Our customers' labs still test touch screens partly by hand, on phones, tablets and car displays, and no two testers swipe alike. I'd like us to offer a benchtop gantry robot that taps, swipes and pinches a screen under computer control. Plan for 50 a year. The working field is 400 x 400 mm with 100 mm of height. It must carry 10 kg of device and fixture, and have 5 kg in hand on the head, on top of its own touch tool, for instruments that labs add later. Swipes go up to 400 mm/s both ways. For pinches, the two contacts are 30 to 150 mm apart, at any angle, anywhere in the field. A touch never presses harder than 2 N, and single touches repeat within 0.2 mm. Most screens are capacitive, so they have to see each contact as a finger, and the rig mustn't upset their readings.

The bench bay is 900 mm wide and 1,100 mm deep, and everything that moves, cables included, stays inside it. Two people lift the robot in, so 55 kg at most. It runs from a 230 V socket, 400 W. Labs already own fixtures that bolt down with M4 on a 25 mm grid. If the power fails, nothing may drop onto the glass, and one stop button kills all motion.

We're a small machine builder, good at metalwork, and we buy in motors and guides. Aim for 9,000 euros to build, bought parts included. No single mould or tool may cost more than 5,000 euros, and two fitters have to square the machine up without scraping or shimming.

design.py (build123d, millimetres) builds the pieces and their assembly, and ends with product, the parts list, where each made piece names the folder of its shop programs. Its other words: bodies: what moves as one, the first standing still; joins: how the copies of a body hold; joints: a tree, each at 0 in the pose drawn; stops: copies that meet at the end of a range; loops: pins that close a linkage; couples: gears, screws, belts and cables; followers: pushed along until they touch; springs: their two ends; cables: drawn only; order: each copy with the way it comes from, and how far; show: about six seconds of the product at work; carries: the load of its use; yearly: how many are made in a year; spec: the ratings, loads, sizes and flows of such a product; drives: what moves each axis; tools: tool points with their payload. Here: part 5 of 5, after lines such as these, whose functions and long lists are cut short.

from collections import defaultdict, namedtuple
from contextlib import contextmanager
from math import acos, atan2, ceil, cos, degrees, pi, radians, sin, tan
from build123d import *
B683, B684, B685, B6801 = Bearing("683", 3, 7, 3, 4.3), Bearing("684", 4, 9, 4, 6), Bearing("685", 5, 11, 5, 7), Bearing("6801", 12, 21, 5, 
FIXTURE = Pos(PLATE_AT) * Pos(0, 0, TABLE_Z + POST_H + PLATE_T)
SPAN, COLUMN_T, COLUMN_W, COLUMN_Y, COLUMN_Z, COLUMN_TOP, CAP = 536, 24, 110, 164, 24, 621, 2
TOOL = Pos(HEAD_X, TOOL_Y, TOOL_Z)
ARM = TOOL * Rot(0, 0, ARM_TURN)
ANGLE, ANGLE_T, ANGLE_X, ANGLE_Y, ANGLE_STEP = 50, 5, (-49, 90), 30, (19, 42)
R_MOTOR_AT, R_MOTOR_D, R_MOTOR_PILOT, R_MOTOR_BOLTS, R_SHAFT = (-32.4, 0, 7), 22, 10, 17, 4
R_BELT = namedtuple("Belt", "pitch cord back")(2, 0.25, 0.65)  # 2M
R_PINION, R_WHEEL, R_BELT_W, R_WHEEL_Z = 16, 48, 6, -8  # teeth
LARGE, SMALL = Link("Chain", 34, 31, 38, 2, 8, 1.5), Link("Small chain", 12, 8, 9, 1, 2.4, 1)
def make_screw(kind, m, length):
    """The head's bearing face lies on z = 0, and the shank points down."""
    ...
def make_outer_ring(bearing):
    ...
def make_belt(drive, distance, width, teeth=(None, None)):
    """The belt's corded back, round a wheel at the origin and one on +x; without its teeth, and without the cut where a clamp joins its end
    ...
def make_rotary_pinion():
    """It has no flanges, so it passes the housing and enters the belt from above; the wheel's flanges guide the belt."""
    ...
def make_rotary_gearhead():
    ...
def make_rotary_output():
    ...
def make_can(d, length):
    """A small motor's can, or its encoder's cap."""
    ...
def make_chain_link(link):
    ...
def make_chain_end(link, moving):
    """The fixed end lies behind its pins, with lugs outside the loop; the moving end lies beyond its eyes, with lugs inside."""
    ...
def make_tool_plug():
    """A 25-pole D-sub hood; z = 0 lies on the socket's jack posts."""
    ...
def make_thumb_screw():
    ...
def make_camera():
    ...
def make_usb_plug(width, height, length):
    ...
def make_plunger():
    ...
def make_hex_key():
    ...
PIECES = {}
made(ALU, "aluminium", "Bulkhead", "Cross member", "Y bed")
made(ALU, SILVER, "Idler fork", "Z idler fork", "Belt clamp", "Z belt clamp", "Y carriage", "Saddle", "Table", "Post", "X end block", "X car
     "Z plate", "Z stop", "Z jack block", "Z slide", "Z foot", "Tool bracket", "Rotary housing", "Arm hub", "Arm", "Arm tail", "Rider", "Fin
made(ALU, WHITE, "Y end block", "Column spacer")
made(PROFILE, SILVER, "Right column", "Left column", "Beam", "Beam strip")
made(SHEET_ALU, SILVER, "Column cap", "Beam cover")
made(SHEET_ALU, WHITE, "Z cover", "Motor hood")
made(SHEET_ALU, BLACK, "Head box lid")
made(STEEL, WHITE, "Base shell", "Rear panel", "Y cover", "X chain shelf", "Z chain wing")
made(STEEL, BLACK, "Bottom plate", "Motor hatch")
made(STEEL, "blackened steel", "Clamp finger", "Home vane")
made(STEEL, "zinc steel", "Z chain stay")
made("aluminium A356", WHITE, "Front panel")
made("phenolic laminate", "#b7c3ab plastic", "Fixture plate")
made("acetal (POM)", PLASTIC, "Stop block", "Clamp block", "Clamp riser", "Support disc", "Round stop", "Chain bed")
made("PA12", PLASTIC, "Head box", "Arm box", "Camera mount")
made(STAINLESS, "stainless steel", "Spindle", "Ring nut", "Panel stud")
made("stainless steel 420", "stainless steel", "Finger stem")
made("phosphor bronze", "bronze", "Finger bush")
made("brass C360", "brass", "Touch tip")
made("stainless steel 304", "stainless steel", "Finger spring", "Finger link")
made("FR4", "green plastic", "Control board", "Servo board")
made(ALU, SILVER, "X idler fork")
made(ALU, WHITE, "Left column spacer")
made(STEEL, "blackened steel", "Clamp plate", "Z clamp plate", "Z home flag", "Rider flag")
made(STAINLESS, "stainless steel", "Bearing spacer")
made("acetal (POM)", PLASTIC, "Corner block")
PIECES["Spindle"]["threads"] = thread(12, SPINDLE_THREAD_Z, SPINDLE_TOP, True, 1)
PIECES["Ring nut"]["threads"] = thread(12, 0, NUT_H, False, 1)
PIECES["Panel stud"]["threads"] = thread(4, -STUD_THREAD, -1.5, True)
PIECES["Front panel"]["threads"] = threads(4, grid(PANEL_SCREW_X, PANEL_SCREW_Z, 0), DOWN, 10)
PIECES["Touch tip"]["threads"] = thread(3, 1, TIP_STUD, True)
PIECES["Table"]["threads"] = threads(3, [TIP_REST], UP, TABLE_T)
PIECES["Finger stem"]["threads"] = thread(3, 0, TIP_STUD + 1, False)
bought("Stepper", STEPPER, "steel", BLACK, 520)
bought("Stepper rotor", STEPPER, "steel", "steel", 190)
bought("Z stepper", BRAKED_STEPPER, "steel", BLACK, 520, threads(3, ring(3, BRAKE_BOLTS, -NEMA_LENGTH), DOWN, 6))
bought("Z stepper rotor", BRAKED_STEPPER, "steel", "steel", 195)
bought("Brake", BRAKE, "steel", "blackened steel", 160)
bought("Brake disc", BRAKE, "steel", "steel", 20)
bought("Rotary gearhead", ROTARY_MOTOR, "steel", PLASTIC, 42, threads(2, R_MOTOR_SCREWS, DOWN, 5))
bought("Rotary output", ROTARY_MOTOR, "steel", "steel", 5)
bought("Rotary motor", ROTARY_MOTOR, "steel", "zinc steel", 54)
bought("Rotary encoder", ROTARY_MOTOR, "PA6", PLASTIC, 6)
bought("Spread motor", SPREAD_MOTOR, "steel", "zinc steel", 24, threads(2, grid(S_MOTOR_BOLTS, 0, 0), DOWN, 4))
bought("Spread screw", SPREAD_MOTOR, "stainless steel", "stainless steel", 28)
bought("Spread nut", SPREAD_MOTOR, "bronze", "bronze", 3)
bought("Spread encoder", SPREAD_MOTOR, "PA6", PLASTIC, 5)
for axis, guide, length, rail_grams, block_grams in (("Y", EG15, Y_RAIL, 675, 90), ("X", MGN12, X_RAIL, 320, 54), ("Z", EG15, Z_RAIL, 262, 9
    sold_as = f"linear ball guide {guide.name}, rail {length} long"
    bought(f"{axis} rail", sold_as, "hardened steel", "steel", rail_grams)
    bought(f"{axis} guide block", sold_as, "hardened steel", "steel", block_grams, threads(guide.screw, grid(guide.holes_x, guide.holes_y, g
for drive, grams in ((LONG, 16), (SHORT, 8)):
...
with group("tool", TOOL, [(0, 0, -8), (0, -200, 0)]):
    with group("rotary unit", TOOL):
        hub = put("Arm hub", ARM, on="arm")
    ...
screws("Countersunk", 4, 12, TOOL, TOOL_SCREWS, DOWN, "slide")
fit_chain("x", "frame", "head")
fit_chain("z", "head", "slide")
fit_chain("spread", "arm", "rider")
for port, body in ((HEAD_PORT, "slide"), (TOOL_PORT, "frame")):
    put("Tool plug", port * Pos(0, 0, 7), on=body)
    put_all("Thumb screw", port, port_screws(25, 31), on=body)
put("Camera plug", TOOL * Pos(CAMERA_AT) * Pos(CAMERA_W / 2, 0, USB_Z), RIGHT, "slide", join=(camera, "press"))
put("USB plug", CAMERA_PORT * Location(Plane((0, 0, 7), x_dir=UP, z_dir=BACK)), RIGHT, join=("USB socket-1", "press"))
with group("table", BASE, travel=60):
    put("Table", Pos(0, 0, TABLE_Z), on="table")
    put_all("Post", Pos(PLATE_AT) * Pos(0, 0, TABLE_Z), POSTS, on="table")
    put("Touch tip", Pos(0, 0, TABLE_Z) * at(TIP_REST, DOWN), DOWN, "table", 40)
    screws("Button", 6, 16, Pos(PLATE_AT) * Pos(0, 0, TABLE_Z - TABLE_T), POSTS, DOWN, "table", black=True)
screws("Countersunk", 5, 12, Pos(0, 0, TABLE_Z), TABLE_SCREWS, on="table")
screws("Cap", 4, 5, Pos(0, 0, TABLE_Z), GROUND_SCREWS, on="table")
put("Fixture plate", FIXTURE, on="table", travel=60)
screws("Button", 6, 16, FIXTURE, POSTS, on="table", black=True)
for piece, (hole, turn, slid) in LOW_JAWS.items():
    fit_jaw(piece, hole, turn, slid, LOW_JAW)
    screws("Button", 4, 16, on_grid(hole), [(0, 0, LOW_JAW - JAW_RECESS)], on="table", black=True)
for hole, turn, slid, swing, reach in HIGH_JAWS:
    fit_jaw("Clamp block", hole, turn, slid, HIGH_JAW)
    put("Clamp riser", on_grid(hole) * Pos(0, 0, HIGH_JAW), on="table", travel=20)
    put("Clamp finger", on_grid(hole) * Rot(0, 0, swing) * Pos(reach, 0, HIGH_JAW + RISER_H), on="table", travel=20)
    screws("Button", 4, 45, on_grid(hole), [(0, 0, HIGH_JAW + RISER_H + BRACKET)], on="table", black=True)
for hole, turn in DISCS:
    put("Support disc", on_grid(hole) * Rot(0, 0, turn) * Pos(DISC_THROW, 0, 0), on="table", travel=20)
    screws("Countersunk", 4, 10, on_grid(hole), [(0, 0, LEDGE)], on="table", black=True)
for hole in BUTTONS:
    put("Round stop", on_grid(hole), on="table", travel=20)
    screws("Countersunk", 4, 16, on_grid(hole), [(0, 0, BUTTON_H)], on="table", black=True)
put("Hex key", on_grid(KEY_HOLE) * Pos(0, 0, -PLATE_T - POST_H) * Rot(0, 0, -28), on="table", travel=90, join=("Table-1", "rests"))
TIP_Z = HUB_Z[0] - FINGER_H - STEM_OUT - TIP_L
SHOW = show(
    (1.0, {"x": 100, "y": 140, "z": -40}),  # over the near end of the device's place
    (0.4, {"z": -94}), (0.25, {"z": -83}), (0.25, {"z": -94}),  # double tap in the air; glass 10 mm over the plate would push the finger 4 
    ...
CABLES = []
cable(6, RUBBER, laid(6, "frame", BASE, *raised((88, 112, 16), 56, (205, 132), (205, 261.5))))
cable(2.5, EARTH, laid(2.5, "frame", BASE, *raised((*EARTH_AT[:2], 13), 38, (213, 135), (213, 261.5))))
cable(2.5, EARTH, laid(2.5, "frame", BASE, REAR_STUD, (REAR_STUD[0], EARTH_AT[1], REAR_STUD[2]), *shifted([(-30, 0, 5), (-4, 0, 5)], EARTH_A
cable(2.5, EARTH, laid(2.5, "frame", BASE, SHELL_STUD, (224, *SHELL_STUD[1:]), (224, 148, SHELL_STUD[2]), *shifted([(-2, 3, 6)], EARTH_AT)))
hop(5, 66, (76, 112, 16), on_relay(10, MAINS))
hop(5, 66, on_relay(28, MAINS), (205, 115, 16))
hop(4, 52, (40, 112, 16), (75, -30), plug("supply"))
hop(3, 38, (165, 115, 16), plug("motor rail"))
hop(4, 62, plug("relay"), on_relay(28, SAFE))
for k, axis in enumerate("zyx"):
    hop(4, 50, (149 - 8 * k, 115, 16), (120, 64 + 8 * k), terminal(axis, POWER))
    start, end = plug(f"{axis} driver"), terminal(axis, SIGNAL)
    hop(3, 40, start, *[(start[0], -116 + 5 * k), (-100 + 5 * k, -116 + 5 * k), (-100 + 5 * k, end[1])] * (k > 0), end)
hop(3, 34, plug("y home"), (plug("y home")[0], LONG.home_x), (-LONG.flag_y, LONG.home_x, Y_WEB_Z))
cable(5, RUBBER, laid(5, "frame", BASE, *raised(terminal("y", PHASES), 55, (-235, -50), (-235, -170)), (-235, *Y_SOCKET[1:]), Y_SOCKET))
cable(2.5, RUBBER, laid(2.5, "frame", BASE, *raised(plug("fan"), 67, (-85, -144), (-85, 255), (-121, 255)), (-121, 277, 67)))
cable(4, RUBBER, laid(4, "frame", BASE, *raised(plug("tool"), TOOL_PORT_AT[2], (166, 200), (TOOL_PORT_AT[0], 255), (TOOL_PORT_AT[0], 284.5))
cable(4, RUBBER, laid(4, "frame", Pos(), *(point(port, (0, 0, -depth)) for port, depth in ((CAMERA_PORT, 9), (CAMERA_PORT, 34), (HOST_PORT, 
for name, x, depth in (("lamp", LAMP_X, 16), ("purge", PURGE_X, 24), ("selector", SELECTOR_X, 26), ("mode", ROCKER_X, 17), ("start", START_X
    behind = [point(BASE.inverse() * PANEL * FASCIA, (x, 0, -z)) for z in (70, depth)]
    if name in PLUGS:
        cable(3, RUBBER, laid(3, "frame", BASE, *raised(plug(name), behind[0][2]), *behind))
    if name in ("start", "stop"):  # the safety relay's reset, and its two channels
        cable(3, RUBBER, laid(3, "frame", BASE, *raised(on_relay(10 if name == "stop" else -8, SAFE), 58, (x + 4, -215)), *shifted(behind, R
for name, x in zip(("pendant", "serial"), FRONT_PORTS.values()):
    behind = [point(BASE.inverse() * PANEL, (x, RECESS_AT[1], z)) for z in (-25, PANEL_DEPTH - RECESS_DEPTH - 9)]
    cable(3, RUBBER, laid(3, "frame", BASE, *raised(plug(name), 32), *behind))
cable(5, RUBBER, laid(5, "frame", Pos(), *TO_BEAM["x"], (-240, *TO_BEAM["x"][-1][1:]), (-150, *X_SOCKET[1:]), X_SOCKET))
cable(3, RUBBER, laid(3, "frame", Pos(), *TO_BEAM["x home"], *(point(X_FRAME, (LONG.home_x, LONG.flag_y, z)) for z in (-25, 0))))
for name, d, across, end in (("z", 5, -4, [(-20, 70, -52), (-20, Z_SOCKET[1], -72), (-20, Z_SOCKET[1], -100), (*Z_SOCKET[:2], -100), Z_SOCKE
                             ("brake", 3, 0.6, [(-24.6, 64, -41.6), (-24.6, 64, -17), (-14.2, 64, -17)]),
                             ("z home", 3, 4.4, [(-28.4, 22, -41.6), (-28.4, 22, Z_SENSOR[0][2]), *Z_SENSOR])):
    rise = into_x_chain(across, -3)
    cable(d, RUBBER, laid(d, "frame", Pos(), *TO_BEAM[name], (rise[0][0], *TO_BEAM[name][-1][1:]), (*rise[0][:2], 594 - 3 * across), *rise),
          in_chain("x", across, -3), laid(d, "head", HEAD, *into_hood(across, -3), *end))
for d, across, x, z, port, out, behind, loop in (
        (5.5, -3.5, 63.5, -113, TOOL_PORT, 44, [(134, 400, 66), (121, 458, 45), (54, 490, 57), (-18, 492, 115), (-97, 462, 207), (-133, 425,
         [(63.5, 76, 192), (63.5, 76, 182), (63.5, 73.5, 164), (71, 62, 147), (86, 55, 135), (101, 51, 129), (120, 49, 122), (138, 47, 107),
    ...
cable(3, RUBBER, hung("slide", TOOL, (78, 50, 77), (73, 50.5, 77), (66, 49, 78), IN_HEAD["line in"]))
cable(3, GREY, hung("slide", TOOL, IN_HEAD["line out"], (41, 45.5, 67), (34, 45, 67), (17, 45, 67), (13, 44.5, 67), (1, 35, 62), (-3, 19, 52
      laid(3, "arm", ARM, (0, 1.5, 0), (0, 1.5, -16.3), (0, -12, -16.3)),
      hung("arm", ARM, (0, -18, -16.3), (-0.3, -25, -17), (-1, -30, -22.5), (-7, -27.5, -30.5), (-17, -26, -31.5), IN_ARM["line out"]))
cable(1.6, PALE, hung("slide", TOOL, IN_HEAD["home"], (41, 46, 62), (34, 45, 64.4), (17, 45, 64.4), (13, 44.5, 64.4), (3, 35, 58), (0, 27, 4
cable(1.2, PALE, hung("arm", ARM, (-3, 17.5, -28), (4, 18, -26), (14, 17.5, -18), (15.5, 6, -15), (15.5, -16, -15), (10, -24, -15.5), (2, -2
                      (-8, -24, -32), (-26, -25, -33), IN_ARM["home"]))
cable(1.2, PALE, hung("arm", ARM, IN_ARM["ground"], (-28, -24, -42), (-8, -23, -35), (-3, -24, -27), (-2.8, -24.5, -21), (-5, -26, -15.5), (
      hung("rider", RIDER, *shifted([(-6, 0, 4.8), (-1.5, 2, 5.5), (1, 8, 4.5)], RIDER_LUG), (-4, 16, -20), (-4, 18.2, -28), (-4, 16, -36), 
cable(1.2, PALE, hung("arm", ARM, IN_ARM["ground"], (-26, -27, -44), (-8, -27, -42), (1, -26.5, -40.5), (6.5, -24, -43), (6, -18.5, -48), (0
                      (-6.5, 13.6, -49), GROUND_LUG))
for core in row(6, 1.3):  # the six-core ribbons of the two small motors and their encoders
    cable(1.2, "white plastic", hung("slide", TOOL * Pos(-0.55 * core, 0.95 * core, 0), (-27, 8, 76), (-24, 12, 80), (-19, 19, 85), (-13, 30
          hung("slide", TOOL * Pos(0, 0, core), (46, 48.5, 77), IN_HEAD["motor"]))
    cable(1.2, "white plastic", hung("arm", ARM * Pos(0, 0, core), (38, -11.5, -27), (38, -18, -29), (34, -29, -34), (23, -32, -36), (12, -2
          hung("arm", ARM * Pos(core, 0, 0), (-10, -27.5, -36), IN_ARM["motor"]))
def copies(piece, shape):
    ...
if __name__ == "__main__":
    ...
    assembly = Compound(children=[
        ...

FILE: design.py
        *copies("Bearing 6801 outer", make_outer_ring(B6801)),  # Bearing 6801 outer
        *copies("Rotary gearhead", make_rotary_gearhead()),  # Rotary gearhead
        *copies("Rotary output", make_rotary_output()),  # Rotary output
        *copies("Rotary motor", make_can(R_MOTOR_D, 30)),  # Rotary motor
        *copies("Rotary encoder", make_can(R_MOTOR_D, 8)),  # Rotary encoder
        *copies("Rotary pinion", make_rotary_pinion()),  # Rotary pinion
        *copies("Rotary belt", make_belt(R_BELT, -R_MOTOR_AT[0], R_BELT_W, (R_PINION, R_WHEEL))),  # Rotary belt
        *copies("Camera", make_camera()),  # Camera
        *copies("Chain fixed end", make_chain_end(LARGE, moving=False)),  # Chain fixed end
        *copies("Chain moving end", make_chain_end(LARGE, moving=True)),  # Chain moving end
        *copies("Chain link", make_chain_link(LARGE)),  # Chain link
        *copies("Small chain fixed end", make_chain_end(SMALL, moving=False)),  # Small chain fixed end
        *copies("Small chain moving end", make_chain_end(SMALL, moving=True)),  # Small chain moving end

        *copies("Small chain link", make_chain_link(SMALL)),  # Small chain link
        *copies("Tool plug", make_tool_plug()),  # Tool plug
        *copies("Thumb screw", make_thumb_screw()),  # Thumb screw
        *copies("Camera plug", make_usb_plug(7, 3, 6)),  # Camera plug
        *copies("USB plug", make_usb_plug(12.4, 5, 9)),  # USB plug
        *copies("Spring plunger", make_plunger()),  # Spring plunger
        *copies("Hex key", make_hex_key()),  # Hex key
        *copies("Button screw M3x5", make_screw("Button", 3, 5)),  # Button screw M3x5
        *copies("Button screw M3x6", make_screw("Button", 3, 6)),  # Button screw M3x6
        *copies("Button screw M3x8", make_screw("Button", 3, 8)),  # Button screw M3x8
        *copies("Button screw M3x12", make_screw("Button", 3, 12)),  # Button screw M3x12
        *copies("Button screw M4x6", make_screw("Button", 4, 6)),  # Button screw M4x6
        *copies("Button screw M4x8", make_screw("Button", 4, 8)),  # Button screw M4x8
        *copies("Button screw M4x12", make_screw("Button", 4, 12)),  # Button screw M4x12
        *copies("Button screw M4x16 black", make_screw("Button", 4, 16)),  # Button screw M4x16 black
        *copies("Button screw M4x45 black", make_screw("Button", 4, 45)),  # Button screw M4x45 black
        *copies("Button screw M5x12", make_screw("Button", 5, 12)),  # Button screw M5x12
        *copies("Button screw M6x16 black", make_screw("Button", 6, 16)),  # Button screw M6x16 black
        *copies("Cap screw M2x3", make_screw("Cap", 2, 3)),  # Cap screw M2x3
        *copies("Cap screw M2x4", make_screw("Cap", 2, 4)),  # Cap screw M2x4
        *copies("Cap screw M2x5 black", make_screw("Cap", 2, 5)),  # Cap screw M2x5 black
        *copies("Cap screw M2x5", make_screw("Cap", 2, 5)),  # Cap screw M2x5
        *copies("Cap screw M2x6", make_screw("Cap", 2, 6)),  # Cap screw M2x6
        *copies("Cap screw M2x8", make_screw("Cap", 2, 8)),  # Cap screw M2x8
        *copies("Cap screw M2x20", make_screw("Cap", 2, 20)),  # Cap screw M2x20
        *copies("Cap screw M2.5x12", make_screw("Cap", 2.5, 12)),  # Cap screw M2.5x12
        *copies("Cap screw M2.5x20", make_screw("Cap", 2.5, 20)),  # Cap screw M2.5x20
        *copies("Cap screw M3x8", make_screw("Cap", 3, 8)),  # Cap screw M3x8
        *copies("Cap screw M3x10", make_screw("Cap", 3, 10)),  # Cap screw M3x10
        *copies("Cap screw M3x12", make_screw("Cap", 3, 12)),  # Cap screw M3x12
        *copies("Cap screw M3x16", make_screw("Cap", 3, 16)),  # Cap screw M3x16
        *copies("Cap screw M3x20", make_screw("Cap", 3, 20)),  # Cap screw M3x20
        *copies("Cap screw M3x25", make_screw("Cap", 3, 25)),  # Cap screw M3x25
        *copies("Cap screw M4x5", make_screw("Cap", 4, 5)),  # Cap screw M4x5
        *copies("Cap screw M4x10", make_screw("Cap", 4, 10)),  # Cap screw M4x10
        *copies("Cap screw M4x12", make_screw("Cap", 4, 12)),  # Cap screw M4x12
        *copies("Cap screw M4x14", make_screw("Cap", 4, 14)),  # Cap screw M4x14
        *copies("Cap screw M4x16", make_screw("Cap", 4, 16)),  # Cap screw M4x16
        *copies("Cap screw M4x20", make_screw("Cap", 4, 20)),  # Cap screw M4x20
        *copies("Cap screw M4x25", make_screw("Cap", 4, 25)),  # Cap screw M4x25
        *copies("Cap screw M4x45", make_screw("Cap", 4, 45)),  # Cap screw M4x45
        *copies("Cap screw M5x16", make_screw("Cap", 5, 16)),  # Cap screw M5x16
        *copies("Cap screw M5x20", make_screw("Cap", 5, 20)),  # Cap screw M5x20
        *copies("Cap screw M6x30", make_screw("Cap", 6, 30)),  # Cap screw M6x30
        *copies("Countersunk screw M3x8", make_screw("Countersunk", 3, 8)),  # Countersunk screw M3x8
        *copies("Countersunk screw M3x10 black", make_screw("Countersunk", 3, 10)),  # Countersunk screw M3x10 black
        *copies("Countersunk screw M4x10 black", make_screw("Countersunk", 4, 10)),  # Countersunk screw M4x10 black
        *copies("Countersunk screw M4x12", make_screw("Countersunk", 4, 12)),  # Countersunk screw M4x12
        *copies("Countersunk screw M4x16 black", make_screw("Countersunk", 4, 16)),  # Countersunk screw M4x16 black
        *copies("Countersunk screw M5x12", make_screw("Countersunk", 5, 12)),  # Countersunk screw M5x12
        *copies("Set screw M2x3", make_screw("Set", 2, 3)),  # Set screw M2x3
        *copies("Set screw M3x5", make_screw("Set", 3, 5)),  # Set screw M3x5
        *copies("Set screw M4x16", make_screw("Set", 4, 16)),  # Set screw M4x16
        *copies("Tapping screw 2.2x6.5 black", make_screw("Tapping", 2.2, 6.5)),  # Tapping screw 2.2x6.5 black
        *copies("Tapping screw 2.2x9.5 black", make_screw("Tapping", 2.2, 9.5)),  # Tapping screw 2.2x9.5 black
        *copies("Tapping screw 2.9x13", make_screw("Tapping", 2.9, 13)),  # Tapping screw 2.9x13
    ])

product = {
    "name": "Touch screen test robot",
    "yearly": 50,
    "pieces": PIECES,
    "bodies": BODIES,
    "joins": JOINS,
    "joints": JOINTS,
    "stops": STOPS,
    "loops": LOOPS,
    "couples": COUPLES,
    "followers": [{"joint": "first finger", "between": ["Touch tip-1", "Fixture plate-1"], "toward": -1}],
    "springs": SPRINGS,
    "drives": DRIVES,
    "tools": [{"on": "Tool bracket-1", "at": point(TOOL, (0, ANGLE_Y, 0)), "payload_kg": 5},
              {"on": "Touch tip-1", "at": point(ARM, (0, 0, TIP_Z)), "payload_kg": 0.2},
              {"on": "Fixture plate-1", "at": point(FIXTURE), "payload_kg": 10}],
    "carries": [{"on": ["Fixture plate-1"], "newtons": 100}, {"on": ["Tool bracket-1"], "newtons": 50}],
    "cables": CABLES,
    "order": STEPS[0],
    "show": SHOW,
    "spec": {"grams": 48000, "size": [SPAN + 2 * COLUMN_T, None, 815], "volts": 230, "watts": 400},
}
